**Background**

Foam trainer aeroplanes for beginners need a cheap actuator for ailerons and elevator. The product is a sub-micro hobby servo of the 8 g class: a small cased unit that turns a splined output to the angle a radio receiver commands. Learners crash often and replace servos themselves.

**Goals**

- Torque at 4.8 V: 0.15 N m at stall, 0.05 N m lasting. A pushrod pulls 10 mm from the axis.
- Speed: 0.11 s for 60 degrees, unloaded, at 4.8 V.
- Travel: at least 40 degrees each way for pulses of 1 to 2 ms.
- Draw at stall: no more than 2.9 W at 4.8 V.
- Mass: 8 g without the lead's wire.
- Works cost: USD 2.50, complete with lead.
- Volume: 200,000 a year.

**Constraints**

- The airframe's opening is 24 x 12.5 mm, with 19 mm of depth below the mounting face. A channel for the lead leaves it at the end nearer the output. Nothing but the horn may stand more than 12 mm above that face.
- Two 2 mm screws, 28 mm apart, hold the servo. The output axis lies on their line, 8.6 mm from the nearer screw.
- Horns have the 25-tooth, 3.9 mm micro spline and a 1.7 mm tapping screw. Users push them on with up to 45 N.
- The receiver supplies 4.8 to 6 V through a three-way JR plug of 2.54 mm pitch. The lead must be at least 200 mm long.
- Aircraft are kept in heated rooms and damp sheds. They are not flown in rain.
- We are a maker of small electromechanical goods with our own assembly hall. Within reach are pressing, turning, sintering, die casting, plastics and rubber moulding, film converting, circuit assembly, and catalogue motors, sensors and hardware.

**Design reasoning**

### What 8 grams must do

At stall the pushrod pulls 0.15 N m / 10 mm = 15 N. The same 0.15 N m also reaches the end stops if the output is driven into them. Fitting a horn adds 45 N straight down the output. These three cases size the output, its supports and the case.

The opening leaves 12.5 mm of width. I take 12.0 x 23.4 mm for the case, which gives at least 0.25 mm of clearance a side. Walls beside the motor and gears come down to about 0.9 mm, so no wheel can be much over 9.7 mm across.

### Getting 214 to 1 into a 12 mm case

A brushed M10 motor measures 9.9 x 8 x 12 mm, turns at 19,500 rpm and stalls at 1.1 mN m. The speed target asks for about 91 rpm at the output, hence 214 to 1. With roughly 90% per mesh, four meshes pass 0.65, and 1.1 mN m x 214 x 0.65 = 0.15 N m.

| Choice | Taken | Alternative | Why it loses |
|---|---|---|---|
| Number of stages | four | three | Each needs about 6 to 1. With a 9.4 mm wheel the pinion's pitch circle is 1.6 mm; seven unshifted teeth leave a 1.0 mm root, so nothing remains round a 1 mm pin |
| Shafts | gears climb between two | a row of shafts | The centres alone add up to 5.6 + 3 x 6.0 = 23.6 mm in a 24 mm opening |
| Gears | moulded plastic | metal | Stronger, but the cost aim rules out four cut or sintered gears |
| Output bearing | plain journal | ball bearing | Less friction and wear, but dearer; cost decides |
| Angle sensor | potentiometer on the output axis | magnet and sensor chip | Dearer, and a shaft would still be needed below the output |
| Case | three shells stacked along the shafts | two side halves | The split would run through every shaft seat |

The motor stands at one end and the potentiometer under the output at the other. A fixed pin stands between them, 5.6 mm from the motor and 6.0 mm from the output.

| Stage | Teeth | Module, mm | Wheel width, mm |
|---|---|---|---|
| Motor to first gear | 9 / 47 | 0.2 | 0.7 |
| First to second | 13 / 47 | 0.2 | 1.0 |
| Second to third | 9 / 31 | 0.3 | 1.6 |
| Third to output | 7 / 23 | 0.4 | 3.6 |

Widths grow with the torque, and modules do from the third mesh on. The gear deck lies 1.6 mm below the upper seam, which gives the stack height without raising the case.

### Teeth that only just hold, but for one pinion

The last mesh carries 0.15 N m / 4.6 mm = 33 N. Over 3.6 mm of width at module 0.4, with a form factor near 0.36, the output gear's roots see about 63 MPa. Acetal takes about 65. That is too thin a margin, as a tooth lost in flight can send the aeroplane into people. The output gear is therefore glass-filled nylon, which takes about 110 MPa, or 110 / 63 = 1.7 times the load; its wear on the like pinion is to be tested.

The third gear's wheel is worse off: its teeth are thinned to let the mating pinion's grow. I estimate 88 MPa, above what acetal takes, so this gear is glass-filled nylon at about 110 MPa. The first gear is plain nylon and the second acetal. The first gear's pinion is overloaded: 1.1 mN m x 47 / 9 x 0.9 / 1.3 mm = 4.0 N, and 4.0 / (1.0 x 0.2 x 0.26) = 77 MPa, where damp plain nylon takes about 45. This gear must become glass-filled too, with its swelling allowance set anew. With a brass motor pinion, every mesh but the last then pairs unlike materials.

Nylon swells in damp air, so the first wheel is moulded 1% small and grows to size.

### Holding the shafts

- **Gear pin.** The last mesh pushes it with 33 N / cos 20° = 35 N. Over the 8.2 mm between deck and upper socket, as a point load, this bends it with 53 N mm, or about 540 MPa in a 1 mm pin. A hardened dowel takes that.
- **Output.** Its 4 mm journal runs in the top case; its foot sits on the potentiometer's shaft. Gear and shaft tilt as one about the sensor's bush, 10 mm below the journal, so the 15 N pushrod puts 18 N on the journal and the last mesh 24 N. On 4 x 1.9 mm of contact, 42 N is about 5.5 MPa. Greased acetal in ABS could carry that; the gear's glass-filled nylon wears ABS harder, so this pair is to be tested. The shaft's 1.3 mm neck takes the rest of the mesh force, 11 N, and another 18 - 15 = 3 N from the pushrod when the horn points over the motor. At 5.1 mm, these 14 N make about 330 MPa. That is close to the yield of brass, and soft steel is no better, so the shaft is hard-drawn steel with a yield of at least 500 MPa, at some cost, and is still to be tested. Where its flat starts, even that yields: loaded square to the flat, the section's modulus is 0.14 mm³, and 14 x 5.1 / 0.14 = 510 MPa. A harder steel must be found first.
- **Horn push.** The 45 N passes down the potentiometer. Two pillars on the bottom cover stand 0.1 mm behind its body and take the load if the glue gives.
- **Stops.** A lug on the output meets ribs in the tower at 90 degrees each way. The sensor's track covers 210 degrees, so the wiper stays on it. At stall the lug presses with about 40 N on 1 mm², close to what ABS takes, so the controller turns the output no further than 80 degrees each way.
- **Mounting tabs.** A 15 N pull across the case, 9 mm above the tabs' underside, twists each tab with 15 x 9 / 2 = 68 N mm. At 1 mm thickness that would be about 22 MPa of shear, near ABS's limit, and a servo torn loose is as bad as a lost tooth. The tabs are therefore 1.5 mm thick, which leaves 22 / 1.5² = 10 MPa, still to be tested.

### Pieces and how they are made

At 200,000 a year, moulds pay for themselves on every shaped piece.

| Piece | Material | Process | What it asks of the shape |
|---|---|---|---|
| Top, middle and bottom case | black ABS | injection moulding | half a degree of draft on the main walls, no side cores |
| Second gear | acetal | three-plate moulding | three gates round the axis, with sunk marks |
| First gear | PA6 | three-plate moulding | the same, wheel 1% small |
| Output and third gear | PA6-GF30 | three-plate moulding | the same |
| Label | PET film | die cutting | flat, round corners |
| Insulating pad | foam | die cutting | flat, round corners |
| Control board | FR4 | etching, placing, reflow | notches round the two pillars |
| Motor, potentiometer, brass pinion, pin, screws, plug | – | bought | – |

One mould half forms both bush seats and the pin's hole in the middle case, so their centres depend on one block of steel. The seats need places within 0.06 mm, which calls for a precision moulder and core pins tuned after the first shots.

### Electronics and wires

A small microcontroller times the pulse, reads the potentiometer and drives the motor through four MOSFETs good for 1 A. The 8 ohm winding draws 0.6 A at 4.8 V and 0.75 A at 6 V. A 1 A chip fuse behind the lead's pads carries both. Above 4.8 V the controller limits its duty, so that the teeth see no more torque.

The board lies flat under the potentiometer. Two motor wires loop below it and three sensor wires fold above it, which leaves slack to solder it outside the case. A foam pad insulates the sensor's back. The lead is pinched in a notch at the lower seam. No wire crosses a moving joint.

### Closing it up, and opening it again

1. Press the pin into the middle case and the pinion onto the motor.
2. Solder the wires. From below, glue in the potentiometer, add its pad, then lay in the board and lead.
3. Glue in the motor. Its tags pass under the board's edge, so it goes in after the board.
4. Fit the bottom cover, turn the case upright and set the sensor to neutral.
5. Drop on the first, second, third and output gears, and grease them.
6. Lower the top case, with its two spigots into the middle case, drive four long screws from below, then test and label.

Those four screws also open it for new gears. Motor and potentiometer are glued, so their failure ends the servo.

### Against the brief

| Target | Verdict |
|---|---|
| 0.15 N m at stall | Missed on paper: the first gear and the sensor's shaft need stronger materials. Greased gears give 0.153 N m, and what lead, fuse and bridge lose must come off the winding's resistance. To be tested as well: the third gear's teeth take only 110 / 88 = 1.25 times the load |
| 0.05 N m lasting | To be tested: a third of stall current heats the winding with 0.2² x 8 = 0.3 W |
| 0.11 s for 60 degrees | Missed on paper: 19,500 rpm / 214 = 91.1 rpm, or 547 degrees/s, which leaves nothing for the gears' drag. The motor must be faster by that drag, once measured, at equal stall torque and draw; if none is sold, will the buyer take a slower servo? |
| 40 degrees each way | The controller allows 80 and the stops 90; the pulse response is to be tested |
| 2.9 W at stall | To be tested: 4.8² / 8 = 2.88 W, and the controller's 0.02 W uses up the rest |
| 8 g | To be weighed: the estimate is 8 g, with plug and without wire |
| Opening and heights | Met: 23.4 x 12.0 mm in 24 x 12.5, 16.9 mm of 19 below the mounting face, 10.1 mm of 12 above, lead at the output's end |
| Mounting, horn and plug | Met: 28 mm, 8.6 mm, 25 teeth on 3.9 mm, 2.54 mm pitch; 2.2 mm holes for the 2 mm screws, a 1.4 mm pilot for the 1.7 mm one |
| 45 N horn push | To be tested |
| 4.8 to 6 V | To be tested: the bridge has room and the controller limits its duty, but that software is still to be written |
| Lead of 200 mm | Met: about 240 mm |
| Dry rooms and damp sheds | To be tested for free running at both extremes, and for rust on the sensor's shaft, which is steel in an unsealed case |
| USD 2.50 | Not costed, which must be done before release; plastic gears, the plain journal and the potentiometer serve it, while the steel shaft and the fuse add to it |

The weak spots stay open. A crash can strip the gears, so the instructions must ask for a check before the next flight. The last mesh may briefly lose full tooth overlap at stall; if it does, the journal's play must shrink. I expect 1.5 to 2 degrees of free play at the horn, still to be measured. The case is unsealed. A jammed surface or a shorted bridge could burn foam and fingers, so the controller cuts a lasting stall to 0.2 A and the fuse opens on a short. When pulses stop, the controller drives the output to neutral, as limp surfaces let the aeroplane fly into people; without power it still goes limp, and the buyer must say whether the aeroplane allows that.

### Not yet ready for an aileron

The model that follows still has the 19,500 rpm motor. The speed holds up its release until a faster motor is found or the buyer takes a slower servo. So do the costing, the new materials for the first gear and the sensor's shaft, the controller's software, which is still to be written, and the tests of the gears, output journal, sensor shaft and tabs.

design.py (build123d, millimetres) builds the pieces and their assembly, and ends with product, the parts list, where each made piece names the folder of its shop programs. Its other words: bodies: what moves as one, the first standing still; joins: how the copies of a body hold; joints: a tree, each at 0 in the pose drawn; stops: copies that meet at the end of a range; couples: gears, screws, belts and cables; cables: drawn only; order: each copy with the way it comes from, and how far; show: about six seconds of the product at work; part_of: the larger machine; yearly: how many are made in a year; spec: the ratings, loads, sizes and flows of such a product; drives: what moves each axis; tolerances: datums, sizes and fits that matter, by piece.

FILE: design.py
"""Sub-micro servo, 8 g: three-piece case, brushed motor, four spur stages, potentiometer and control board."""

import math

from build123d import *


# Case: x across, y from the label end to the lead end, z up the output
case_w, case_l, corner_r = 12.0, 23.4, 1.2
draft_angle = 0.5
wall, deck_t, roof, label_roof, floor, cover_wall = 1.1, 1.0, 0.95, 1.2, 1.1, 1.5
cover_h, middle_h, top_h, tower_h = 2.5, 13.5, 4.9, 8.5
edge_r = 0.4
lead_in, inner_r = 0.3, 0.3
fit = 0.04  # on the diameter of pilots
seat_fit = 0.02  # on the diameter of the seats and journals that set the gears' centres
glue_gap = 0.1  # on the diameter
output_y, shaft_pitch = 5.4, 6.0
pin_y = output_y - shaft_pitch
seam_z = cover_h + middle_h
well_depth = 1.6  # the gear deck lies this far under the upper seam
deck_z = seam_z - well_depth

# Top case, heights from the upper seam
big_lobe_r = 6.05
small_lobe_r, tower_edge_r, crease_r = 3.15, 0.5, 0.2
collar_d, collar_h, collar_r = 6.0, 0.4, 0.3
pin_boss_d, pin_boss_h, pin_boss_r = 2.0, 0.45, 0.3
dimple_y, dimple_d, dimple_depth, pip_d, pip_h = 1.5, 1.3, 0.2, 0.6, 0.15
tab_z, tab_t, tab_span, tab_root_w, tab_taper, tab_r, tab_edge_r = 0.9, 1.5, 32.0, 9.3, 9, 1.5, 0.15
mount_d, mount_pitch = 2.2, 28.0
label_y, label_w, label_l, label_t, label_r = -8.25, 9.7, 4.9, 0.1, 0.3
label_margin, recess_depth = 0.25, 0.12
gear_room_r, well_r, pinion_room_r = 4.98, 4.96, 2.15
socket_boss_d, bearing_boss_d, boss_h, socket_depth = 2.4, 5.4, 0.8, 1.55  # under the tower's ceiling
stop_angle = 24
spigot_d, spigot_h = 1.9, 0.8  # round the two rear screws
travel = 90  # each way from neutral

# Case screws
screw_x, screw_y = 4.4, 10.15
screw_d, screw_l, screw_pitch, screw_head_d, screw_head_h = 1.0, 18.0, 0.35, 1.6, 0.5
cross_l, cross_w, cross_depth = 1.0, 0.3, 0.35  # cross recess PH000
screw_thread_l = 13.0
screw_hole_d, pilot_d, pilot_depth = 1.12, 0.8, 3.2
screw_boss = 1.45  # from the screw's axis to the inner faces of its corner block

# Middle case
nest_h, partition_h, partition_t = 3.0, 6.0, 1.1  # below the deck
waist_x, waist_from_y, waist_end_y = 1.4, -1.05, 1.6  # coring between the two nests
nest_wall = 1.0
thrust_d, thrust_h = 2.2, 0.15
rib_x, rib_y, board_play = 4.1, 8.2, 0.15  # board stops
pinch = 0.25  # radius of the rib that grips the lead

# Bottom cover
relief, relief_h, relief_r, cover_edge_r = 2.6, 0.65, 0.9, 0.3
post_l, post_t, end_post_x = 1.4, 1.1, 2.6
pillar_l, pillar_t, pillar_play = 2.2, 1.2, 0.1  # behind the potentiometer
cradle_x, motor_gap = 2.2, 0.15  # round the motor's end cap

# Gear train: (module, pinion teeth, wheel teeth) from the motor on, 214 to 1.
stages = [(0.2, 9, 47), (0.2, 13, 47), (0.3, 9, 31), (0.4, 7, 23)]
mesh_ways = [90, 90, 270, 90]  # from each pinion to its wheel
pressure_angle = 20
shifts = [0.6, 0, 0.55, 0.2]  # pinions out and wheels in, in modules
pinion_tips, wheel_tips = [2.4, 3.1, 3.6, 3.8], [9.66, 9.72, 9.56, 9.58]  # diameters
backlashes = [0.04, 0.03, 0.025, 0.025]  # off the wheels' teeth; the running play adds about 0.03
pinion_roots = [1.42, 2.16, 2.32, 2.18]  # diameters
root_round = 0.4  # in modules
wheel_clearance = 0.065  # under the pinions' tips
swells = [0.01, 0, 0, 0]  # the unfilled nylon wheel is moulded this share small, and grows as it takes up water
faces = [0.7, 1.0, 1.6, 3.6]  # wheel widths
wheel_gap, end_play, second_play = 0.35, 0.15, 0.1
run_fit, bore_chamfer = 0.03, 0.15
gates, gate_r, gate_pocket_d, gate_pocket_depth = 3, 2.3, 1.4, 0.2
first_z = deck_z + thrust_h
second_z = first_z + faces[0] + wheel_gap
third_z = second_z + faces[1] + wheel_gap
output_z = third_z + faces[2] + wheel_gap
tower_ceiling = tower_h - roof
thrust_z = seam_z + tower_ceiling - boss_h - end_play  # top of both gear stacks
centres = [module * (pinion + wheel) / 2 for module, pinion, wheel in stages]
motor_y = pin_y - centres[0]
pinion_z, pinion_h, pinion_grip, pinion_chamfer = deck_z + 0.05, 2.0, 0.01, 0.05
pin_d, pin_l, pin_depth, pin_grip = 1.0, 12.0, 2.3, 0.01  # DIN 6325 hardened dowel, pressed into the deck

# Output gear; the spline takes 25-tooth 3.9 mm micro servo horns
spline_d, spline_root_d, spline_teeth, spline_top_z, spline_h, spline_chamfer = 3.9, 3.55, 25, 27.0, 2.2, 0.15
spline_land = 0.2  # share of the pitch at tip and root
horn_hole_d, horn_hole_depth, horn_hole_chamfer = 1.4, 3.8, 0.05
journal_d, journal_fit, shoulder_d = 4.0, 0.06, 5.0
hub_d, rim_d, coring_depth, spoke_w = 3.2, 6.0, 2.2, 1.0
lug_r, lug_angle, lug_gap = 4.7, 30, 0.25
key_fit, flat_grip = 0.02, 0.04  # the D-shaped bore is easy on its diameter; its flat takes up the play

# Motor, size M10, heights from its front face
motor_d, motor_flats, motor_l, can_t, cap_l = 9.9, 8.0, 12.0, 0.4, 1.6
motor_bush_d, motor_bush_h, rear_boss_d, rear_boss_h = 3.8, 0.8, 3.0, 0.2
motor_shaft_d, motor_shaft_out = 1.0, 3.0
magnet_bore, magnet_w, stack_l, stack_top, air_gap = 6.6, 5.0, 5.5, 1.8, 0.2
pole_w, shoe_t, slot_w, commutator_d, commutator_l = 1.2, 0.6, 1.0, 2.0, 1.8
vent_d, vent_y = 1.0, 2.8
rotor_play = 0.2
tag_x, tag_z, tag_w, tag_t, tag_l = 1.2, 0.5, 1.0, 0.2, 1.2  # out of the end cap's rear flat
nest_z = deck_z - deck_t  # where motor and potentiometer seat

# Potentiometer, heights from its front face
pot_d, pot_flat, pot_h, pot_wall = 9.2, 4.1, 4.0, 0.8
pot_bush_d, pot_bush_h = 3.0, 0.8
pot_journal_d, pot_shaft_d, pot_shaft_flat, pot_key_l = 2.0, 1.3, 1.0, 2.4
wiper_d, wiper_t, rivet_d, rivet_h = 6.8, 0.6, 2.6, 0.2
terminal_pitch, terminal_y, terminal_l = 1.8, -2.8, 1.0
pad_w, pad_l, pad_t, pad_y, pad_r = 7.0, 5.0, 1.0, 0.8, 1.5

# Control board, places from its middle
board_w, board_l, board_t, board_corner, board_y = 9.4, 12.4, 0.8, 2.0, 4.25
notch_gap, notch_r = 0.15, 0.5  # round the cover's pillars
lead_pad_y, motor_pad_x, motor_pad_y, pot_pad_pitch, pot_pad_y = 4.9, 3.2, -5.0, 1.5, 5.1

# Lead and inner wires
core_d = 1.2
motor_wire_d, pot_wire_d = 0.6, 0.5
lead_z = cover_h + core_d / 2
board_z = cover_h + core_d
lead_run = [(0, 21, 2.5), (0.1, 34, 2.2), (-0.1, 49, 1.8), (0.1, 58, 1.3)]
turn_x, turn_y, turn_r, turn_from = 21.2, 63.0, 21.0, 12  # the slack beyond, about 240 long in all

# Plug: JR type for 0.64 mm square pins at 2.54 mm, from its wire end
plug_w, plug_t, plug_l, plug_pitch, plug_key, plug_y = 7.9, 2.7, 14.0, 2.54, 0.5, -28.0
channel, plug_nose, entry, window_w, window_l, window_at = 1.7, 0.8, 0.9, 1.3, 2.5, 7.0
contact_l, contact_t, crimp_l = 11.0, 0.2, 4.0

slope = math.tan(math.radians(draft_angle))
UP = (Align.CENTER, Align.CENTER, Align.MIN)
DOWN = (Align.CENTER, Align.CENTER, Align.MAX)
screw_places = [(i * screw_x, j * screw_y) for j in (-1, 1) for i in (-1, 1)]
partition_y = motor_y + (motor_flats + fit + partition_t) / 2
pillar_x = case_w / 2 - wall - fit - pillar_t  # their inner faces
board_stops = [(i, y) for y in (partition_y, rib_y) for i in (-1, 1)]


def level(z):
    return Plane.XY.offset(z)


def half_w(z):
    """Half the case's width at a height above the lower seam."""
    return case_w / 2 - z * slope


def half_l(z):
    return case_l / 2 - z * slope


def polar(r, angle):
    return r * math.cos(math.radians(angle)), r * math.sin(math.radians(angle))


def case_outline(z):
    with BuildSketch() as sketch:
        RectangleRounded(2 * half_w(z), 2 * half_l(z), corner_r - z * slope)
    return sketch.sketch


def flatted(d, flats):
    """A circle with two flats that face along y."""
    with BuildSketch() as sketch:
        Circle(d / 2)
        Rectangle(2 * d, flats, mode=Mode.INTERSECT)
    return sketch.sketch


def keyed(d, flat):
    """A circle with one flat, at that distance toward -y."""
    with BuildSketch() as sketch:
        Circle(d / 2)
        with Locations((0, -flat)):
            Rectangle(d, d, align=(Align.CENTER, Align.MAX), mode=Mode.SUBTRACT)
    return sketch.sketch


def sector(inner, outer, start, end):
    with BuildSketch() as sketch:
        with BuildLine():
            CenterArc((0, 0), outer, start, end - start)
            CenterArc((0, 0), inner, start, end - start)
            Line(polar(inner, start), polar(outer, start))
            Line(polar(inner, end), polar(outer, end))
        make_face()
    return sketch.sketch


def corner_blocks(x, y, r, places=screw_places):
    """The case's corners beyond x and y, each with a round inner corner."""
    with BuildSketch() as sketch:
        with Locations(*[(math.copysign(x + case_w / 4, a), math.copysign(y + case_w / 4, b)) for a, b in places]):
            RectangleRounded(case_w / 2, case_w / 2, r)
    return sketch.sketch


def gear_room_outline():
    """The gears' room at the upper seam, ahead of the output's axis."""
    with BuildSketch() as sketch:
        with Locations((0, output_y)):
            Rectangle(2 * (half_w(middle_h) - wall), output_y + half_l(middle_h) - wall, align=(Align.CENTER, Align.MAX))
        add(corner_blocks(screw_x - screw_boss, screw_y - screw_boss, wall, screw_places[:2]), mode=Mode.SUBTRACT)
    return sketch.sketch


def funnel(d, size=lead_in):
    """The lead-in at the mouth of a hole that runs along +z."""
    return Solid.make_cone(d / 2 + size, d / 2, size)


def involute_teeth(module, teeth, profile_shift, backlash, tip_r, root_r, phase):
    """A spur gear's outline with fully rounded roots, and the middle of one tooth at the angle phase."""
    alpha = math.radians(pressure_angle)
    pitch_r = module * teeth / 2
    base_r = pitch_r * math.cos(alpha)
    thickness = module * (math.pi / 2 + 2 * profile_shift * math.tan(alpha)) - backlash

    def half_angle(r):
        roll = math.acos(min(base_r / r, 1))
        return math.degrees(thickness / (2 * pitch_r) + math.tan(alpha) - alpha - math.tan(roll) + roll)

    start_r = max(root_r + root_round * module, base_r)
    radii = [start_r + (tip_r - start_r) * k / 4 for k in range(5)]
    rising = [polar(r, -half_angle(r)) for r in radii]
    falling = [polar(r, half_angle(r)) for r in reversed(radii)]
    half_gap = 180 / teeth - half_angle(start_r)
    root = [polar(start_r - (start_r - root_r) * down, 180 / teeth - half_gap * across) for across, down in (polar(1, a) for a in range(0, 181, 30))]
    with BuildLine() as tooth:
        Spline(*rising)
        ThreePointArc(rising[-1], (tip_r, 0), falling[0])
        Spline(*falling)
        Spline(*root)
    with BuildSketch() as sketch:
        make_face([edge.rotate(Axis.Z, phase + k * 360 / teeth) for k in range(teeth) for edge in tooth.edges()])
    return sketch.sketch


def pinion_teeth(stage):
    module, teeth, _ = stages[stage]
    return involute_teeth(module, teeth, shifts[stage], 0, pinion_tips[stage] / 2, pinion_roots[stage] / 2, mesh_ways[stage])


def wheel_teeth(stage):
    module, _, teeth = stages[stage]
    root_r = centres[stage] - pinion_tips[stage] / 2 - wheel_clearance
    dry = 1 - swells[stage]
    return involute_teeth(dry * module, teeth, -shifts[stage], backlashes[stage], dry * wheel_tips[stage] / 2, dry * root_r, mesh_ways[stage] + 180 + 180 / teeth)


def make_top_case():
    parting = middle_h + tab_z
    with BuildPart() as tower:
        with BuildSketch(level(tab_z)) as lobes:
            with Locations(Location((0, output_y), -90)):
                Circle(big_lobe_r)
            Rectangle(2 * half_w(parting), 2 * case_l, mode=Mode.INTERSECT)
            fillet([v for v in lobes.vertices() if abs(v.X) > big_lobe_r / 2], corner_r)
            with Locations(Location((0, pin_y), 90)):
                Circle(small_lobe_r)
            fillet([v for v in lobes.vertices() if abs(v.X) < small_lobe_r], crease_r)
        extrude(amount=tower_h - tab_z)
        draft(tower.faces().filter_by(Plane.XY, reverse=True), level(tab_z), draft_angle)
        fillet(tower.edges().group_by(Axis.Z)[-1], tower_edge_r)
        with Locations((0, output_y, tower_h)):
            Cylinder(collar_d / 2, collar_h, align=UP)
        fillet(tower.edges().group_by(Axis.Z)[-1], collar_r)
        with Locations((0, pin_y, tower_h)):
            Cylinder(pin_boss_d / 2, pin_boss_h, align=UP)
        fillet(tower.edges().group_by(Axis.Z)[-1], pin_boss_r)
        with Locations((0, dimple_y, tower_h - dimple_depth)):
            Cone(dimple_d / 2 - dimple_depth, dimple_d / 2, dimple_depth, align=UP, mode=Mode.SUBTRACT)
            Cylinder(pip_d / 2, pip_h, align=UP)

    with BuildPart() as tabs:
        flank = [(tab_root_w / 2 - (y - half_l(parting)) * math.tan(math.radians(tab_taper)), y) for y in (half_l(parting) - wall, tab_span / 2)]
        side = [(x, -y) for x, y in reversed(flank)] + flank
        with BuildSketch(level(tab_z)) as plan:
            Polygon(*side, *[(-x, -y) for x, y in side], align=None)
            ends = plan.vertices().group_by(Axis.Y)
            fillet(ends[0] + ends[-1], tab_r)
            with GridLocations(0, mount_pitch, 1, 2):
                Circle(mount_d / 2, mode=Mode.SUBTRACT)
        extrude(amount=tab_t)
        fillet(tabs.edges().group_by(Axis.Z)[-1], tab_edge_r)

    with BuildPart() as room:
        extrude(gear_room_outline(), amount=top_h - label_roof)
        draft(room.faces().filter_by(Plane.XY, reverse=True), Plane.XY, draft_angle)
        fillet(room.edges().group_by(Axis.Z)[-1], inner_r)
        for y, r, height in ((pin_y, gear_room_r, top_h - roof), (output_y, gear_room_r, tower_ceiling), (pin_y, pinion_room_r, tower_ceiling)):
            with Locations((0, y)):
                Cone(r, r - height * slope, height, align=UP)

    with BuildPart() as case:
        with BuildSketch(level(tab_z)) as outline:
            add(case_outline(parting))
        extrude(amount=top_h - tab_z, taper=draft_angle)
        fillet(case.edges().group_by(Axis.Z)[-1], edge_r)
        extrude(outline.sketch, amount=-tab_z)
        add(tower.part)
        add(tabs.part)
        add(room.part, mode=Mode.SUBTRACT)
        # Label recess
        with BuildSketch(level(top_h)):
            with Locations((0, label_y)):
                RectangleRounded(label_w + 2 * label_margin, label_l + 2 * label_margin, label_r + label_margin)
        extrude(amount=-recess_depth, mode=Mode.SUBTRACT)
        # Stops for the output gear's lug
        reach = travel + lug_angle / 2
        with BuildSketch(level(tower_ceiling)):
            with Locations((0, output_y)):
                Circle(bearing_boss_d / 2)
                add(sector(journal_d / 2, gear_room_r, 90 + reach, 90 + reach + stop_angle))
                add(sector(journal_d / 2, gear_room_r, 90 - reach - stop_angle, 90 - reach))
        extrude(amount=-boss_h)
        # Output bearing, through the stops' boss, the roof and the collar
        with Locations((0, output_y, tower_ceiling - boss_h)):
            Cylinder((journal_d + journal_fit) / 2, boss_h + roof + collar_h, align=UP, mode=Mode.SUBTRACT)
            add(funnel(journal_d + journal_fit, bore_chamfer), mode=Mode.SUBTRACT)
        # Socket for the gear pin
        with Locations((0, pin_y, tower_ceiling - boss_h)):
            Cylinder(socket_boss_d / 2, boss_h, align=UP)
            Cylinder((pin_d + seat_fit) / 2, socket_depth, align=UP, mode=Mode.SUBTRACT)
            add(funnel(pin_d + seat_fit, bore_chamfer), mode=Mode.SUBTRACT)
        # Two hollow spigots set it on the middle case, beside the output
        with Locations(*screw_places[2:]):
            Cylinder(spigot_d / 2, spigot_h, align=DOWN)
        chamfer(case.edges().group_by(Axis.Z)[0], bore_chamfer)
        with Locations(*screw_places[2:]):
            Cylinder(screw_hole_d / 2, spigot_h, align=DOWN, mode=Mode.SUBTRACT)
        # Pilot holes for the case screws
        with Locations(*screw_places):
            Cylinder(pilot_d / 2, pilot_depth, align=UP, mode=Mode.SUBTRACT)
            add(funnel(pilot_d, (screw_hole_d - pilot_d) / 2), mode=Mode.SUBTRACT)
    return case.part


def make_middle_case():
    seat, deck = nest_z - cover_h, deck_z - cover_h
    opening = seat * slope
    room_w, room_end = case_w - 2 * wall, case_l / 2 - wall
    motor_end = motor_y - (motor_flats + fit) / 2 - opening
    with BuildPart() as room:
        with BuildSketch():
            with Locations((0, motor_end)):
                Rectangle(room_w, room_end - motor_end, align=(Align.CENTER, Align.MIN))
        extrude(amount=seat, taper=draft_angle)
        # The potentiometer's nest and the pin's seat fill the room under the deck behind the motor
        with Locations((0, partition_y, seat - nest_h)):
            Box(case_w, case_l, nest_h, align=(Align.CENTER, Align.MIN, Align.MIN), mode=Mode.SUBTRACT)
        # Motor pocket
        with BuildSketch():
            with Locations((0, motor_y)):
                add(flatted(motor_d + fit + 2 * opening, motor_flats + fit + 2 * opening))
        pocket = extrude(amount=seat, taper=draft_angle, mode=Mode.PRIVATE)
        # Coring round the potentiometer's nest
        with BuildSketch(level(seat - nest_h)) as waist:
            with Locations((waist_x, waist_from_y)):
                Rectangle(half_w(middle_h) - wall - waist_x, waist_end_y - waist_from_y, align=(Align.MIN, Align.MIN))
            with Locations((0, output_y)):
                Circle((pot_d + glue_gap) / 2 + nest_wall, mode=Mode.SUBTRACT)
            fillet(waist.vertices(), inner_r)
            mirror(about=Plane.YZ)
        extrude(amount=nest_h)

    with BuildPart() as case:
        extrude(case_outline(0), amount=middle_h, taper=draft_angle)
        add(room.part, mode=Mode.SUBTRACT)
        # Well for the two lowest wheels
        with BuildSketch(level(deck)):
            add(gear_room_outline())
            with Locations((0, pin_y), (0, output_y)):
                Circle(well_r)
        extrude(amount=well_depth, mode=Mode.SUBTRACT)
        # Partition behind the motor, and four ribs that keep the board on the cover's posts
        with BuildSketch(level(seat)):
            with Locations((0, partition_y)):
                Rectangle(case_w - wall, partition_t)
        extrude(amount=partition_h, dir=(0, 0, -1), taper=draft_angle)
        with BuildSketch(level(seat - nest_h)):
            with Locations(*[(i * (rib_x + case_w / 2 - wall / 2) / 2, y) for i, y in board_stops]):
                Rectangle(case_w / 2 - wall / 2 - rib_x, partition_t)
        extrude(amount=seat - nest_h - core_d - board_t - board_play, dir=(0, 0, -1), taper=draft_angle)
        add(pocket, mode=Mode.SUBTRACT)
        # Keyed nest of the potentiometer
        with BuildSketch(level(seat - nest_h)):
            with Locations((0, output_y)):
                add(keyed(pot_d + glue_gap, pot_flat + glue_gap / 2))
        extrude(amount=nest_h, mode=Mode.SUBTRACT)
        # Seats of the two bushes in the deck
        for y, d in ((motor_y, motor_bush_d + seat_fit), (output_y, pot_bush_d + seat_fit)):
            with Locations((0, y, seat)):
                Cylinder(d / 2, deck_t, align=UP, mode=Mode.SUBTRACT)
                add(funnel(d, bore_chamfer), mode=Mode.SUBTRACT)
        # Thrust boss and seat of the gear pin
        with Locations((0, pin_y, deck)):
            Cylinder(thrust_d / 2, thrust_h, align=UP)
        with Locations(Location((0, pin_y, deck + thrust_h), (180, 0, 0))):
            Cylinder((pin_d - pin_grip) / 2, pin_depth + thrust_h, align=UP, mode=Mode.SUBTRACT)
            add(funnel(pin_d - pin_grip, bore_chamfer), mode=Mode.SUBTRACT)
        # Sockets for the top case's spigots
        with Locations(*[(x, y, middle_h) for x, y in screw_places[2:]]):
            Cylinder((spigot_d + fit) / 2, spigot_h + end_play, align=DOWN, mode=Mode.SUBTRACT)
        # Screw ways, and the lead's notch with the rib that pinches it
        with Locations(*screw_places):
            Cone(screw_hole_d / 2 + middle_h * slope, screw_hole_d / 2, middle_h, align=UP, mode=Mode.SUBTRACT)
        with Locations((0, case_l / 2 - wall / 2)):
            Box(3 * core_d + fit, 2 * wall, core_d, align=UP, mode=Mode.SUBTRACT)
        with BuildSketch(Plane.YZ):
            with Locations((case_l / 2 - wall / 2, core_d)):
                Circle(pinch)
        extrude(amount=2 * core_d, both=True)
    return case.part


def make_bottom_cover():
    inside_x, inside_y = case_w / 2 - wall, case_l / 2 - wall
    with BuildPart() as posts:
        # They enter the middle case and carry the board
        with BuildSketch(level(floor)):
            with Locations(*[(i * (inside_x - fit - post_t / 2), y + (post_l - partition_t) / 2) for i, y in board_stops]):
                Rectangle(post_t, post_l)
            with Locations(*[(i * end_post_x, inside_y - fit - post_t / 2) for i in (-1, 1)]):
                Rectangle(post_l, post_t)
        extrude(amount=board_z - floor)
        chamfer(posts.edges().group_by(Axis.Z)[-1], bore_chamfer)
    with BuildPart() as pillars:
        # They pass the board and stand behind the potentiometer, to take the push that fits a horn
        with BuildSketch(level(floor)):
            with GridLocations(2 * pillar_x + pillar_t, 0, 2, 1):
                with Locations((0, output_y)):
                    RectangleRounded(pillar_t, pillar_l, inner_r)
        extrude(amount=nest_z - pot_h - pillar_play - floor, taper=draft_angle)
        chamfer(pillars.edges().group_by(Axis.Z)[-1], bore_chamfer)

    with BuildPart() as tray:
        with BuildSketch(level(floor)):
            Rectangle(case_w - 2 * cover_wall, case_l - 2 * cover_wall)
            add(corner_blocks(case_w / 2 - relief - wall, case_l / 2 - relief - wall, corner_r), mode=Mode.SUBTRACT)
        extrude(amount=cover_h - floor)
        fillet(tray.edges().group_by(Axis.Z)[0], inner_r)

    with BuildPart() as cover:
        extrude(case_outline(0), amount=cover_h)
        draft(cover.faces().filter_by(Plane.XY, reverse=True), level(cover_h), -draft_angle)
        fillet(cover.edges().group_by(Axis.Z)[0], cover_edge_r)
        extrude(corner_blocks(case_w / 2 - relief, case_l / 2 - relief, relief_r), amount=relief_h, mode=Mode.SUBTRACT)
        add(tray.part, mode=Mode.SUBTRACT)
        add(posts.part)
        add(pillars.part)
        # Cradle round the motor's end cap, which sets this end of the cover; the floor is the motor's backstop
        with BuildSketch(level(floor)):
            with Locations(*[(i * (cradle_x + inside_x) / 2, partition_y) for i in (-1, 1)]):
                Rectangle(inside_x - cradle_x, partition_t)
        extrude(amount=cover_h - floor)
        with BuildSketch(level(nest_z - motor_l - motor_gap)):
            with Locations((0, motor_y)):
                add(flatted(motor_d + motor_gap, motor_flats + motor_gap))
        extrude(amount=cap_l, mode=Mode.SUBTRACT)
        with Locations(*screw_places):
            Cylinder(screw_hole_d / 2, cover_h, align=UP, mode=Mode.SUBTRACT)
    return cover.part


def make_label():
    with BuildPart() as label:
        with BuildSketch():
            RectangleRounded(label_w, label_l, label_r)
        extrude(amount=label_t)
    return label.part


def compound_gear(stage, height, shaft_d):
    """The wheel of one stage under the pinion of the next, running free on its shaft."""
    with BuildPart() as gear:
        extrude(wheel_teeth(stage), amount=faces[stage])
        extrude(pinion_teeth(stage + 1), amount=height)
        Cylinder((shaft_d + run_fit) / 2, height, align=UP, mode=Mode.SUBTRACT)
        add(funnel(shaft_d + run_fit, bore_chamfer), mode=Mode.SUBTRACT)
        # Pockets that sink the gate marks under the running face
        with PolarLocations(gate_r, gates):
            Cylinder(gate_pocket_d / 2, gate_pocket_depth, align=UP, mode=Mode.SUBTRACT)
    return gear.part


def make_first_gear():
    return compound_gear(0, third_z - first_z, pin_d)


def make_second_gear():
    return compound_gear(1, output_z - second_play - second_z, pot_shaft_d)


def make_third_gear():
    return compound_gear(2, thrust_z - third_z, pin_d)


def make_motor_pinion():
    with BuildPart() as pinion:
        extrude(pinion_teeth(0), amount=pinion_h)
        Cylinder((motor_shaft_d - pinion_grip) / 2, pinion_h, align=UP, mode=Mode.SUBTRACT)
        add(funnel(motor_shaft_d - pinion_grip, pinion_chamfer), mode=Mode.SUBTRACT)
    return pinion.part


def make_output_gear():
    lug_top = seam_z + tower_ceiling - lug_gap - output_z
    top = spline_top_z - output_z
    step = 360 / spline_teeth
    with BuildPart() as spline:
        corners = [(spline_root_d, (spline_land - 1) / 2), (spline_d, -spline_land / 2), (spline_d, spline_land / 2), (spline_root_d, (1 - spline_land) / 2)]
        with BuildSketch(level(top - spline_h)):
            Polygon(*[polar(d / 2, 90 + (k + part) * step) for k in range(spline_teeth) for d, part in corners], align=None)
        extrude(amount=spline_h)
        with Locations((0, 0, top)):
            Cone(spline_d / 2 - spline_chamfer * 1.5 + spline_h, spline_d / 2 - spline_chamfer * 1.5, spline_h, align=DOWN, mode=Mode.INTERSECT)
    with BuildPart() as coring:
        with BuildSketch():
            Circle(rim_d / 2)
            Circle(hub_d / 2, mode=Mode.SUBTRACT)
        extrude(amount=coring_depth)
        fillet(coring.edges().group_by(Axis.Z)[-1], inner_r)
        # Spokes, which carry the sunk gate marks
        with Locations((0, 0, gate_pocket_depth)):
            with PolarLocations(gate_r, gates):
                Box(rim_d / 2, spoke_w, coring_depth, align=UP, mode=Mode.SUBTRACT)
    with BuildPart() as gear:
        extrude(wheel_teeth(3), amount=faces[3])
        Cylinder(shoulder_d / 2, thrust_z - output_z, align=UP)
        Cylinder(journal_d / 2, top - spline_h, align=UP)
        add(spline.part)
        # Stop lug, standing on the teeth that never come into mesh
        extrude(sector(bearing_boss_d / 2 + end_play, lug_r, 90 - lug_angle / 2, 90 + lug_angle / 2), amount=lug_top, dir=(0, 0, 1))
        # Coring and the D-shaped bore for the potentiometer's shaft
        add(coring.part, mode=Mode.SUBTRACT)
        extrude(keyed(pot_shaft_d + key_fit, pot_shaft_flat - pot_shaft_d / 2 - flat_grip), amount=pot_key_l, mode=Mode.SUBTRACT)
        add(funnel(pot_shaft_d + key_fit, bore_chamfer), mode=Mode.SUBTRACT)
        # Pilot hole for the horn's 1.7 mm tapping screw
        with Locations((0, 0, top)):
            Cylinder(horn_hole_d / 2, horn_hole_depth, align=DOWN, mode=Mode.SUBTRACT)
        with Locations(Location((0, 0, top), (180, 0, 0))):
            add(funnel(horn_hole_d, horn_hole_chamfer), mode=Mode.SUBTRACT)
    return gear.part


def make_gear_pin():
    with BuildPart() as pin:
        Cylinder(pin_d / 2, pin_l, align=UP)
        chamfer(pin.edges().filter_by(GeomType.CIRCLE), pin_d / 10)
    return pin.part


def make_motor_can():
    with BuildPart() as can:
        extrude(flatted(motor_d, motor_flats), amount=cap_l - motor_l)
        fillet(can.edges().group_by(Axis.Z)[-1], can_t)
        with BuildSketch(level(-can_t)):
            add(flatted(motor_d - 2 * can_t, motor_flats - 2 * can_t))
        extrude(amount=-motor_l, mode=Mode.SUBTRACT)
        # The two magnets, drawn as one with the can
        with BuildSketch(level(-stack_top)):
            add(flatted(motor_d - 2 * can_t, magnet_w))
            Circle(magnet_bore / 2, mode=Mode.SUBTRACT)
        extrude(amount=-stack_l)
        Cylinder(commutator_d / 2, can_t, align=DOWN, mode=Mode.SUBTRACT)
        with Locations((0, -vent_y), (0, vent_y)):
            Cylinder(vent_d / 2, can_t, align=DOWN, mode=Mode.SUBTRACT)
    return can.part


def make_motor_bush():
    with BuildPart() as bush:
        Cylinder(motor_bush_d / 2, motor_bush_h, align=UP)
        chamfer(bush.edges().group_by(Axis.Z)[-1], bore_chamfer)
        Cylinder(commutator_d / 2, can_t, align=DOWN)
        Hole((motor_shaft_d + seat_fit) / 2)
    return bush.part


def make_motor_cap():
    with BuildPart() as cap:
        extrude(flatted(motor_d, motor_flats), amount=cap_l)
        Cylinder(rear_boss_d / 2, rear_boss_h, align=DOWN)
        Cylinder((motor_shaft_d + seat_fit) / 2, cap_l, align=UP, mode=Mode.SUBTRACT)
    return cap.part


def solder_tags(places, length):
    with BuildPart() as tags:
        with Locations(*places):
            Box(tag_w, tag_t, length, align=DOWN)
        fillet(tags.edges().filter_by(Axis.Y).group_by(Axis.Z)[0], tag_w / 3)
    return tags.part


def make_motor_terminals():
    return solder_tags([(k * tag_x, 0) for k in (-1, 1)], tag_l)


def make_motor_rotor():
    stack_r = magnet_bore / 2 - air_gap
    with BuildPart() as rotor:
        with Locations((0, 0, motor_shaft_out)):
            Cylinder(motor_shaft_d / 2, motor_shaft_out + motor_l, align=DOWN)
        chamfer(rotor.edges().group_by(Axis.Z)[-1], motor_shaft_d / 10)
        # Three wound poles and the commutator
        with BuildSketch(level(-stack_top)):
            Circle(stack_r)
            Circle(stack_r - shoe_t, mode=Mode.SUBTRACT)
            with PolarLocations(stack_r, 3, start_angle=60):
                Rectangle(stack_r, slot_w, mode=Mode.SUBTRACT)
            with PolarLocations((stack_r - shoe_t / 2) / 2, 3):
                Rectangle(stack_r - shoe_t / 2, pole_w)
        extrude(amount=-stack_l)
        with Locations((0, 0, -stack_top - stack_l / 2)):
            with PolarLocations(stack_r / 2, 3):
                Box(pole_w, 2 * pole_w, stack_l + pole_w)
        with Locations((0, 0, cap_l - motor_l + rotor_play)):
            Cylinder(commutator_d / 2, commutator_l, align=UP)
        with Locations((0, 0, -can_t - rotor_play)):
            Cylinder(commutator_d / 2, shoe_t, align=DOWN)
    return rotor.part


def make_pot_body():
    with BuildPart() as body:
        extrude(keyed(pot_d, pot_flat), amount=-pot_h)
        chamfer(body.edges().group_by(Axis.Z)[-1], lead_in)
        Cylinder(pot_bush_d / 2, pot_bush_h, align=UP)
        with Locations((0, 0, -pot_wall)):
            Cylinder(pot_flat - pot_wall / 2, pot_h - 2 * pot_wall, align=DOWN, mode=Mode.SUBTRACT)
        Hole((pot_journal_d + seat_fit) / 2)
        with Locations((0, 0, -pot_h)):
            Cylinder(pot_bush_d / 2, 2 * rivet_h, align=UP, mode=Mode.SUBTRACT)
    return body.part


def make_pot_terminals():
    return solder_tags([(k * terminal_pitch, terminal_y) for k in (-1, 0, 1)], terminal_l)


def make_pot_shaft():
    with BuildPart() as shaft:
        back = pot_h - 2 * rivet_h + fit
        with Locations((0, 0, -back)):
            Cylinder(pot_journal_d / 2, second_z - nest_z + back, align=UP)
            Cylinder(rivet_d / 2, rivet_h, align=DOWN)
        with Locations((0, 0, pot_wall - pot_h)):
            Cylinder(wiper_d / 2, wiper_t, align=UP)
        Cylinder(pot_shaft_d / 2, output_z - nest_z, align=UP)
        with BuildSketch(level(output_z - nest_z)):
            add(keyed(pot_shaft_d, pot_shaft_flat - pot_shaft_d / 2))
        extrude(amount=pot_key_l)
        chamfer(shaft.edges().group_by(Axis.Z)[-1], bore_chamfer)
    return shaft.part


def make_insulating_pad():
    with BuildPart() as pad:
        with BuildSketch():
            RectangleRounded(pad_w, pad_l, pad_r)
        extrude(amount=pad_t)
    return pad.part


def board_outline():
    with BuildSketch() as sketch:
        Rectangle(board_w, board_l)
        chamfer(sketch.vertices().group_by(Axis.Y)[-1], board_corner)
        with Locations(*[(i * (pillar_x - notch_gap + board_w / 4), output_y - board_y) for i in (-1, 1)]):
            RectangleRounded(board_w / 2, pillar_l + 2 * notch_gap, notch_r, mode=Mode.SUBTRACT)
    return sketch.sketch


def make_control_board():
    with BuildPart() as board:
        extrude(board_outline(), amount=board_t)
    return board.part


def make_case_screw():
    with BuildPart() as screw:
        Cylinder(screw_head_d / 2, screw_head_h, align=UP)
        fillet(screw.edges().group_by(Axis.Z)[-1], screw_head_h / 2)
        Cylinder(screw_d / 2, screw_l, align=DOWN)
        chamfer(screw.edges().group_by(Axis.Z)[0], screw_d / 4)
        with BuildSketch(level(screw_head_h)):
            Rectangle(cross_l, cross_w)
            Rectangle(cross_w, cross_l)
        extrude(amount=-cross_depth, mode=Mode.SUBTRACT)
    return screw.part


def make_plug_housing():
    with BuildPart() as housing:
        with BuildSketch(Plane.XZ) as section:
            Rectangle(plug_w, plug_t)
            chamfer(section.vertices().group_by(Axis.Y)[0], plug_key)
        extrude(amount=plug_l)
        for size, length in ((channel, plug_l - plug_nose), (entry, plug_l)):
            with BuildSketch(Plane.XZ):
                with GridLocations(plug_pitch, 0, 3, 1):
                    Rectangle(size, size)
            extrude(amount=length, mode=Mode.SUBTRACT)
        with Locations((0, -window_at, 0)):
            with GridLocations(plug_pitch, 0, 3, 1):
                Box(window_w, window_l, plug_t, align=UP, mode=Mode.SUBTRACT)
    return housing.part


def make_plug_contact():
    with BuildPart() as contact:
        with BuildSketch(Plane.XZ):
            Rectangle(channel, channel)
            Rectangle(channel - 2 * contact_t, channel - 2 * contact_t, mode=Mode.SUBTRACT)
        extrude(amount=contact_l)
    return contact.part


def lead_core(k):
    """The way of core k (-1 signal, 0 supply, 1 ground) from its pad through the notch to its contact."""
    x, ahead = k * core_d, [0, 1, 0]
    way = [([x, board_y + lead_pad_y, lead_z], ahead), ([x, case_l / 2 + wall, lead_z], ahead)]
    for before, at, after in zip([(0, case_l / 2, lead_z)] + lead_run, lead_run, lead_run[1:] + [(turn_x - turn_r + 0.5, turn_y + 4, core_d / 2)]):
        way.append(([at[0] + x, at[1], at[2]], [b - a for a, b in zip(before, after)]))
    for angle in (180 - turn_from, 135, 90, 45, 0):
        u, v = polar(turn_r - x, angle)
        way.append(([turn_x + u, turn_y + v, core_d / 2], [*polar(1, angle - 90), 0]))
    for angle in (0, -45, -90):
        u, v = polar(turn_r - x, angle)
        way.append(([turn_x + u, plug_y + turn_r + v, core_d / 2], [*polar(1, angle - 90), 0]))
    for along in (plug_l / 2 + wall, plug_l / 2 - crimp_l):
        way.append(([along, plug_y + k * plug_pitch, plug_t / 2], [-1, 0, 0]))
    return [["case", at, heading] for at, heading in way]


def motor_wire(k):
    """A slanted loop under the board, so that the board can be soldered outside the case."""
    r, tip_y = 3 * motor_wire_d, motor_y + motor_flats / 2 + tag_l
    low, high = floor + motor_wire_d / 2, board_z - motor_wire_d / 2
    across = math.sqrt(4 * r * r - (high - low) ** 2)
    turn_at = output_y - pillar_l / 2 - r
    return [["case", [k * tag_x, tip_y - tag_w / 2, nest_z - motor_l + tag_z - (tag_t + motor_wire_d) / 2], [0, 1, 0]],
            ["case", [k * (motor_pad_x + tag_t - across), turn_at, low], [0, 1, 0]],
            ["case", [k * (motor_pad_x + tag_t - across / 2), turn_at + r, (low + high) / 2], [k * across, 0, high - low]],
            ["case", [k * (motor_pad_x + tag_t), turn_at, high], [0, -1, 0]],
            ["case", [k * motor_pad_x, board_y + motor_pad_y, high], [0, -1, 0]]]


def pot_wire(k):
    """Folded back on itself over the board, for the same reason."""
    r = 3 * pot_wire_d
    x, y, z = k * terminal_pitch, output_y + terminal_y, nest_z - pot_h - terminal_l + pot_wire_d / 2
    turn_at = y - terminal_l
    return [["case", [x, y - tag_t / 2, z], [0, -1, 0]],
            ["case", [x, turn_at, z], [0, -1, 0]],
            ["case", [x, turn_at - r, z - r], [0, 0, -1]],
            ["case", [x, turn_at, z - 2 * r], [0, 1, 0]],
            ["case", [x, board_y + pot_pad_y - r, z - 2 * r], [0, 1, 0]],
            ["case", [k * pot_pad_pitch, board_y + pot_pad_y, board_z + board_t + pot_wire_d / 2], [0, 0.3, -1]]]

if __name__ == "__main__":
    case_screw, plug_contact = make_case_screw(), make_plug_contact()
    assembly = Compound(children=[
        Location((0, 0, cover_h)) * make_middle_case(),  # Middle case-1
        Location((0, 0, seam_z)) * make_top_case(),  # Top case-1
        Location((0, 0, 0)) * make_bottom_cover(),  # Bottom cover-1
        Location((0, label_y, seam_z + top_h - recess_depth)) * make_label(),  # Label-1
        Location((0, output_y, output_z)) * make_output_gear(),  # Output gear-1
        Location((0, pin_y, third_z)) * make_third_gear(),  # Third gear-1
        Location((0, output_y, second_z)) * make_second_gear(),  # Second gear-1
        Location((0, pin_y, first_z)) * make_first_gear(),  # First gear-1
        Location((0, motor_y, pinion_z)) * make_motor_pinion(),  # Motor pinion-1
        Location((0, pin_y, deck_z - pin_depth)) * make_gear_pin(),  # Gear pin-1
        Location((0, motor_y, nest_z)) * make_motor_can(),  # Motor can-1
        Location((0, motor_y, nest_z)) * make_motor_bush(),  # Motor bush-1
        Location((0, motor_y, nest_z - motor_l)) * make_motor_cap(),  # Motor end cap-1
        Location((0, motor_y + motor_flats / 2, nest_z - motor_l + tag_z), (90, 0, 0)) * make_motor_terminals(),  # Motor terminals-1
        Location((0, motor_y, nest_z)) * make_motor_rotor(),  # Motor rotor-1
        Location((0, output_y, nest_z)) * make_pot_body(),  # Potentiometer body-1
        Location((0, output_y, nest_z - pot_h)) * make_pot_terminals(),  # Potentiometer terminals-1
        Location((0, output_y, nest_z)) * make_pot_shaft(),  # Potentiometer shaft-1
        Location((0, output_y + pad_y, nest_z - pot_h - pad_t)) * make_insulating_pad(),  # Insulating pad-1
        Location((0, board_y, board_z)) * make_control_board(),  # Control board-1
        *[Location((x, y, relief_h), (180, 0, 0)) * case_screw for x, y in screw_places],  # Case screw
        Location((plug_l / 2, plug_y, plug_t / 2), -90) * make_plug_housing(),  # Plug housing-1
        *[Location((plug_nose + contact_l - plug_l / 2, plug_y + k * plug_pitch, plug_t / 2), -90) * plug_contact for k in (-1, 0, 1)],  # Plug contact
    ])

motor = "brushed DC motor M10, 9.9 x 8 x 12, NdFeB magnets, side tags, 4.8 V, 19500 rpm, 8 ohm, stall 1.1 mN m"
potentiometer = "servo potentiometer 9 mm, 5k linear carbon, 210 deg, D shaft 1.3 of hard-drawn steel, yield 500 MPa"
plug = "servo plug JR, 3 crimp sockets at 2.54 mm, 3 A"
ratios = [wheel / pinion for _, pinion, wheel in stages]
up, down = [0, 0, 1], [0, 0, -1]
stall_torque = 0.15
# Held on the gears' bores and their shafts' seats, by core pins that are tuned after the first shots
bore_band, seat_band, key_band, seat_place = [-0.01, 0.02], [-0.02, 0.02], [-0.04, 0.04], 0.06
motor_copies = ["Motor can-1", "Motor bush-1", "Motor end cap-1", "Motor terminals-1", "Motor rotor-1"]
pot_copies = ["Potentiometer body-1", "Potentiometer shaft-1", "Potentiometer terminals-1"]

product = {
    "name": "Sub-micro servo, 8 g",
    "yearly": 200000,
    "part_of": "model aircraft",
    "pieces": {
        "Middle case": {"folder": "middle_case", "material": "ABS", "finish": "black plastic"},
        "Top case": {"folder": "top_case", "material": "ABS", "finish": "black plastic"},
        "Bottom cover": {"folder": "bottom_cover", "material": "ABS", "finish": "black plastic"},
        "Label": {"folder": "label", "material": "PET", "finish": "black plastic"},
        "Output gear": {"folder": "output_gear", "material": "PA6-GF30", "finish": "white plastic"},
        "Third gear": {"folder": "third_gear", "material": "PA6-GF30", "finish": "white plastic"},
        "Second gear": {"folder": "second_gear", "material": "acetal (POM)", "finish": "white plastic"},
        "First gear": {"folder": "first_gear", "material": "PA6", "finish": "white plastic"},
        "Insulating pad": {"folder": "insulating_pad", "material": "foam", "finish": "dark grey foam"},
        "Control board": {"folder": "control_board", "material": "FR4", "finish": "green plastic"},
        "Motor pinion": {"bought": "brass motor pinion, module 0.2, 9 teeth, 2.4 x 2, press bore for a 1 mm shaft", "material": "brass C360", "finish": "brass", "grams": 0.04},
        "Gear pin": {"bought": "hardened dowel pin 1 m6 x 12, steel, DIN 6325", "material": "bearing steel 100Cr6", "finish": "steel", "grams": 0.07},
        "Motor can": {"bought": motor, "material": "steel", "finish": "zinc steel", "grams": 1.7},
        "Motor bush": {"bought": motor, "material": "sintered bronze", "finish": "brass", "grams": 0.07},
        "Motor end cap": {"bought": motor, "material": "PA6-GF30", "finish": "black plastic", "grams": 0.2},
        "Motor terminals": {"bought": motor, "material": "phosphor bronze", "finish": "brass", "grams": 0.004},
        "Motor rotor": {"bought": motor, "material": "steel", "finish": "steel", "grams": 0.9},
        "Potentiometer body": {"bought": potentiometer, "material": "PBT-GF30", "finish": "black plastic", "grams": 0.3},
        "Potentiometer terminals": {"bought": potentiometer, "material": "brass C260", "finish": "brass", "grams": 0.006},
        "Potentiometer shaft": {"bought": potentiometer, "material": "steel", "finish": "steel", "grams": 0.3},
        "Case screw": {"bought": "micro tapping screw for plastics 1.0 x 18, pan head, cross recess", "material": "steel", "finish": "nickel steel", "grams": 0.12,
                       "threads": [{"male": True, "d": screw_d, "pitch": -screw_pitch, "from": [0, 0, screw_thread_l - screw_l], "to": [0, 0, -screw_l]}]},
        "Plug housing": {"bought": plug, "material": "PA6", "finish": "black plastic", "grams": 0.2},
        "Plug contact": {"bought": plug, "material": "phosphor bronze", "finish": "gold", "grams": 0.07},
    },
    "bodies": {
        "case": ["Middle case-1"],
        "output": ["Output gear-1", "Potentiometer shaft-1"],  # keyed by the flat; the gear is shut in between the shaft's end and the top case
        "third gear": ["Third gear-1"],
        "second gear": ["Second gear-1"],
        "first gear": ["First gear-1"],
        "rotor": ["Motor rotor-1", "Motor pinion-1"],
    },
    "joins": [
        ["Motor pinion-1", "Motor rotor-1", "press"],
        ["Gear pin-1", "Middle case-1", "press"],
        ["Motor can-1", "Middle case-1", "glue"],
        ["Potentiometer body-1", "Middle case-1", "glue"],
        ["Insulating pad-1", "Potentiometer body-1", "glue"],
        ["Label-1", "Top case-1", "glue"],
    ],
    "joints": [
        # From stop to stop; a radio's pulses use about 40 each way
        {"name": "output", "type": "hinge", "on": "case", "moves": "output", "at": [0, output_y, seam_z + tower_h], "axis": up, "range": [-travel, travel]},
        {"name": "third gear", "type": "hinge", "on": "case", "moves": "third gear", "at": [0, pin_y, third_z], "axis": up},
        # The second gear runs free on the potentiometer's shaft, which itself turns with the output
        {"name": "second gear", "type": "hinge", "on": "case", "moves": "second gear", "at": [0, output_y, second_z], "axis": up},
        {"name": "first gear", "type": "hinge", "on": "case", "moves": "first gear", "at": [0, pin_y, first_z], "axis": up},
        {"name": "rotor", "type": "hinge", "on": "case", "moves": "rotor", "at": [0, motor_y, nest_z], "axis": up},
    ],
    "stops": [{"joint": "output", "at": at, "between": ["Output gear-1", "Top case-1"]} for at in (-travel, travel)],
    "couples": [
        {"follows": "third gear", "drive": "output", "ratio": -ratios[3], "between": ["Third gear-1", "Output gear-1"]},
        {"follows": "second gear", "drive": "third gear", "ratio": -ratios[2], "between": ["Second gear-1", "Third gear-1"]},
        {"follows": "first gear", "drive": "second gear", "ratio": -ratios[1], "between": ["First gear-1", "Second gear-1"]},
        {"follows": "rotor", "drive": "first gear", "ratio": -ratios[0], "between": ["Motor pinion-1", "First gear-1"]},
    ],
    # Stall: 1.1 mN m x 214 x 0.65 = 0.15 N m, with teeth, bores and journal greased; the controller allows no more on 6 V. Speed: 19500 rpm / 214 = 545 deg/s, or 0.11 s for 60 deg.
    "drives": [{"joint": "output", "by": ["Motor can-1", "Motor rotor-1"], "rated": 0.05, "peak": stall_torque, "speed": 545, "brake": False}],
    # Rails: 4.8 to 6 V from the receiver, 0.6 A at stall and 0.75 A in a pulse, by the red and brown cores (28 AWG) to J1 and through the 1 A chip fuse F1; 0.6 V less, 4 mA, through D1 for controller and potentiometer.
    # Pulse: 1 to 2 ms every 20 ms, 2.5 to 6 V high, by the orange core to J1 and through the input transistor Q5 to the controller U1. When pulses stop, U1 drives the output to neutral; there is no holding brake or stop input.
    # Motor: bridge Q1 to Q4 (1 A), switched by U1, by two wires from the pads M1. U1 limits the duty above 4.8 V, cuts a lasting stall to 0.2 A and turns the output no further than 80 degrees each way. Potentiometer: three wires from the pads RV1, the wiper to U1's converter.
    "cables": [
        # The lead is one ribbon, drawn as its three cores
        *[{"d": core_d, "finish": finish, "through": lead_core(k)} for k, finish in ((-1, "#c8541e plastic"), (0, "#96161e plastic"), (1, "#5a3a28 plastic"))],
        *[{"d": motor_wire_d, "finish": finish, "through": motor_wire(k)} for k, finish in ((-1, "red plastic"), (1, "black plastic"))],
        *[{"d": pot_wire_d, "finish": finish, "through": pot_wire(k)} for k, finish in ((-1, "red plastic"), (0, "white plastic"), (1, "black plastic"))],
    ],
    "order": [
        {"put": ["Middle case-1"]},
        {"put": ["Gear pin-1"], "from": up, "travel": 6},
        # Its three wires are soldered on first
        {"put": pot_copies, "from": down, "travel": 24},
        {"put": ["Insulating pad-1"], "from": down, "travel": 28},
        # Inner wires and lead are soldered to the board at this step, and the lead is laid in its notch
        {"put": ["Control board-1"], "from": down, "travel": 28},
        {"group": "motor", "steps": [{"put": motor_copies}, {"put": ["Motor pinion-1"], "from": up, "travel": 5}]},
        {"put": ["@motor"], "from": down, "travel": 20},
        {"put": ["Bottom cover-1"], "from": down, "travel": 38},
        {"put": ["First gear-1"], "from": up, "travel": 14},
        {"put": ["Second gear-1"], "from": up, "travel": 17},
        {"put": ["Third gear-1"], "from": up, "travel": 20},
        {"put": ["Output gear-1"], "from": up, "travel": 23},
        # Teeth, bores, thrust faces and the output's journal are greased before the case closes
        {"put": ["Top case-1"], "from": up, "travel": 36},
        {"put": [f"Case screw-{k}" for k in (1, 2, 3, 4)], "from": down, "travel": 54},
        {"put": ["Label-1"], "from": up, "travel": 42},
        # The plug comes crimped on the lead and hangs on it alone
        {"put": ["Plug housing-1", "Plug contact-1", "Plug contact-2", "Plug contact-3"], "from": up, "travel": 10},
    ],
    "show": [
        {"move": {"output": 40}, "seconds": 0.7},
        {"move": {"output": -40}, "seconds": 1.0},
        {"move": {"output": travel}, "seconds": 1.4},
        {"move": {"output": -travel}, "seconds": 1.9},
        {"move": {"output": 0}, "seconds": 1.0},
    ],
    "tolerances": {
        "Middle case": {"datums": [[0, half_l(middle_h) - wall / 2, middle_h], [0, pin_y, deck_z - cover_h - pin_depth / 2]],
                        "features": [{"at": [0, pin_y, deck_z - cover_h - pin_depth / 2], "size": bore_band},
                                     *[{"at": [0, y, deck_z - cover_h - deck_t / 2], "size": seat_band, "position": seat_place} for y in (motor_y, output_y)],
                                     *[{"at": [x, y, middle_h - spigot_h / 2], "d": spigot_d + fit, "position": seat_place} for x, y in screw_places[2:]]]},
        "Top case": {"datums": [[0, half_l(middle_h) - wall / 2, 0], [0, output_y, tower_ceiling]],
                     "features": [{"at": [0, output_y, tower_ceiling], "size": bore_band},
                                  {"at": [0, pin_y, tower_ceiling], "size": seat_band, "position": seat_place},
                                  *[{"at": [x, y, -spigot_h / 2], "d": spigot_d, "position": seat_place} for x, y in screw_places[2:]]]},
        "First gear": {"features": [{"at": [0, 0, faces[0]], "size": bore_band}]},
        "Second gear": {"features": [{"at": [0, 0, faces[1]], "size": bore_band}]},
        "Third gear": {"features": [{"at": [0, 0, faces[2]], "size": bore_band}]},
        "Output gear": {"features": [{"at": [0, 0, pot_key_l / 2], "size": key_band},
                                     {"at": [journal_d / 2, 0, seam_z + tower_ceiling - output_z], "size": [-over for over in reversed(bore_band)]}]},
    },
    "spec": {"grams": 8, "volts": 4.8, "watts": 2.9, "loads": [
        {"joint": "output", "newton_metres": stall_torque},
        {"on": "Output gear-1", "newtons": 15, "way": [1, 0, 0], "at": [0, output_y, spline_top_z - spline_h / 2]},  # a pushrod 10 from the axis, at stall
        {"on": "Output gear-1", "newtons": 45, "way": down, "at": [0, output_y, spline_top_z]},  # a horn is pushed on
    ]},
}
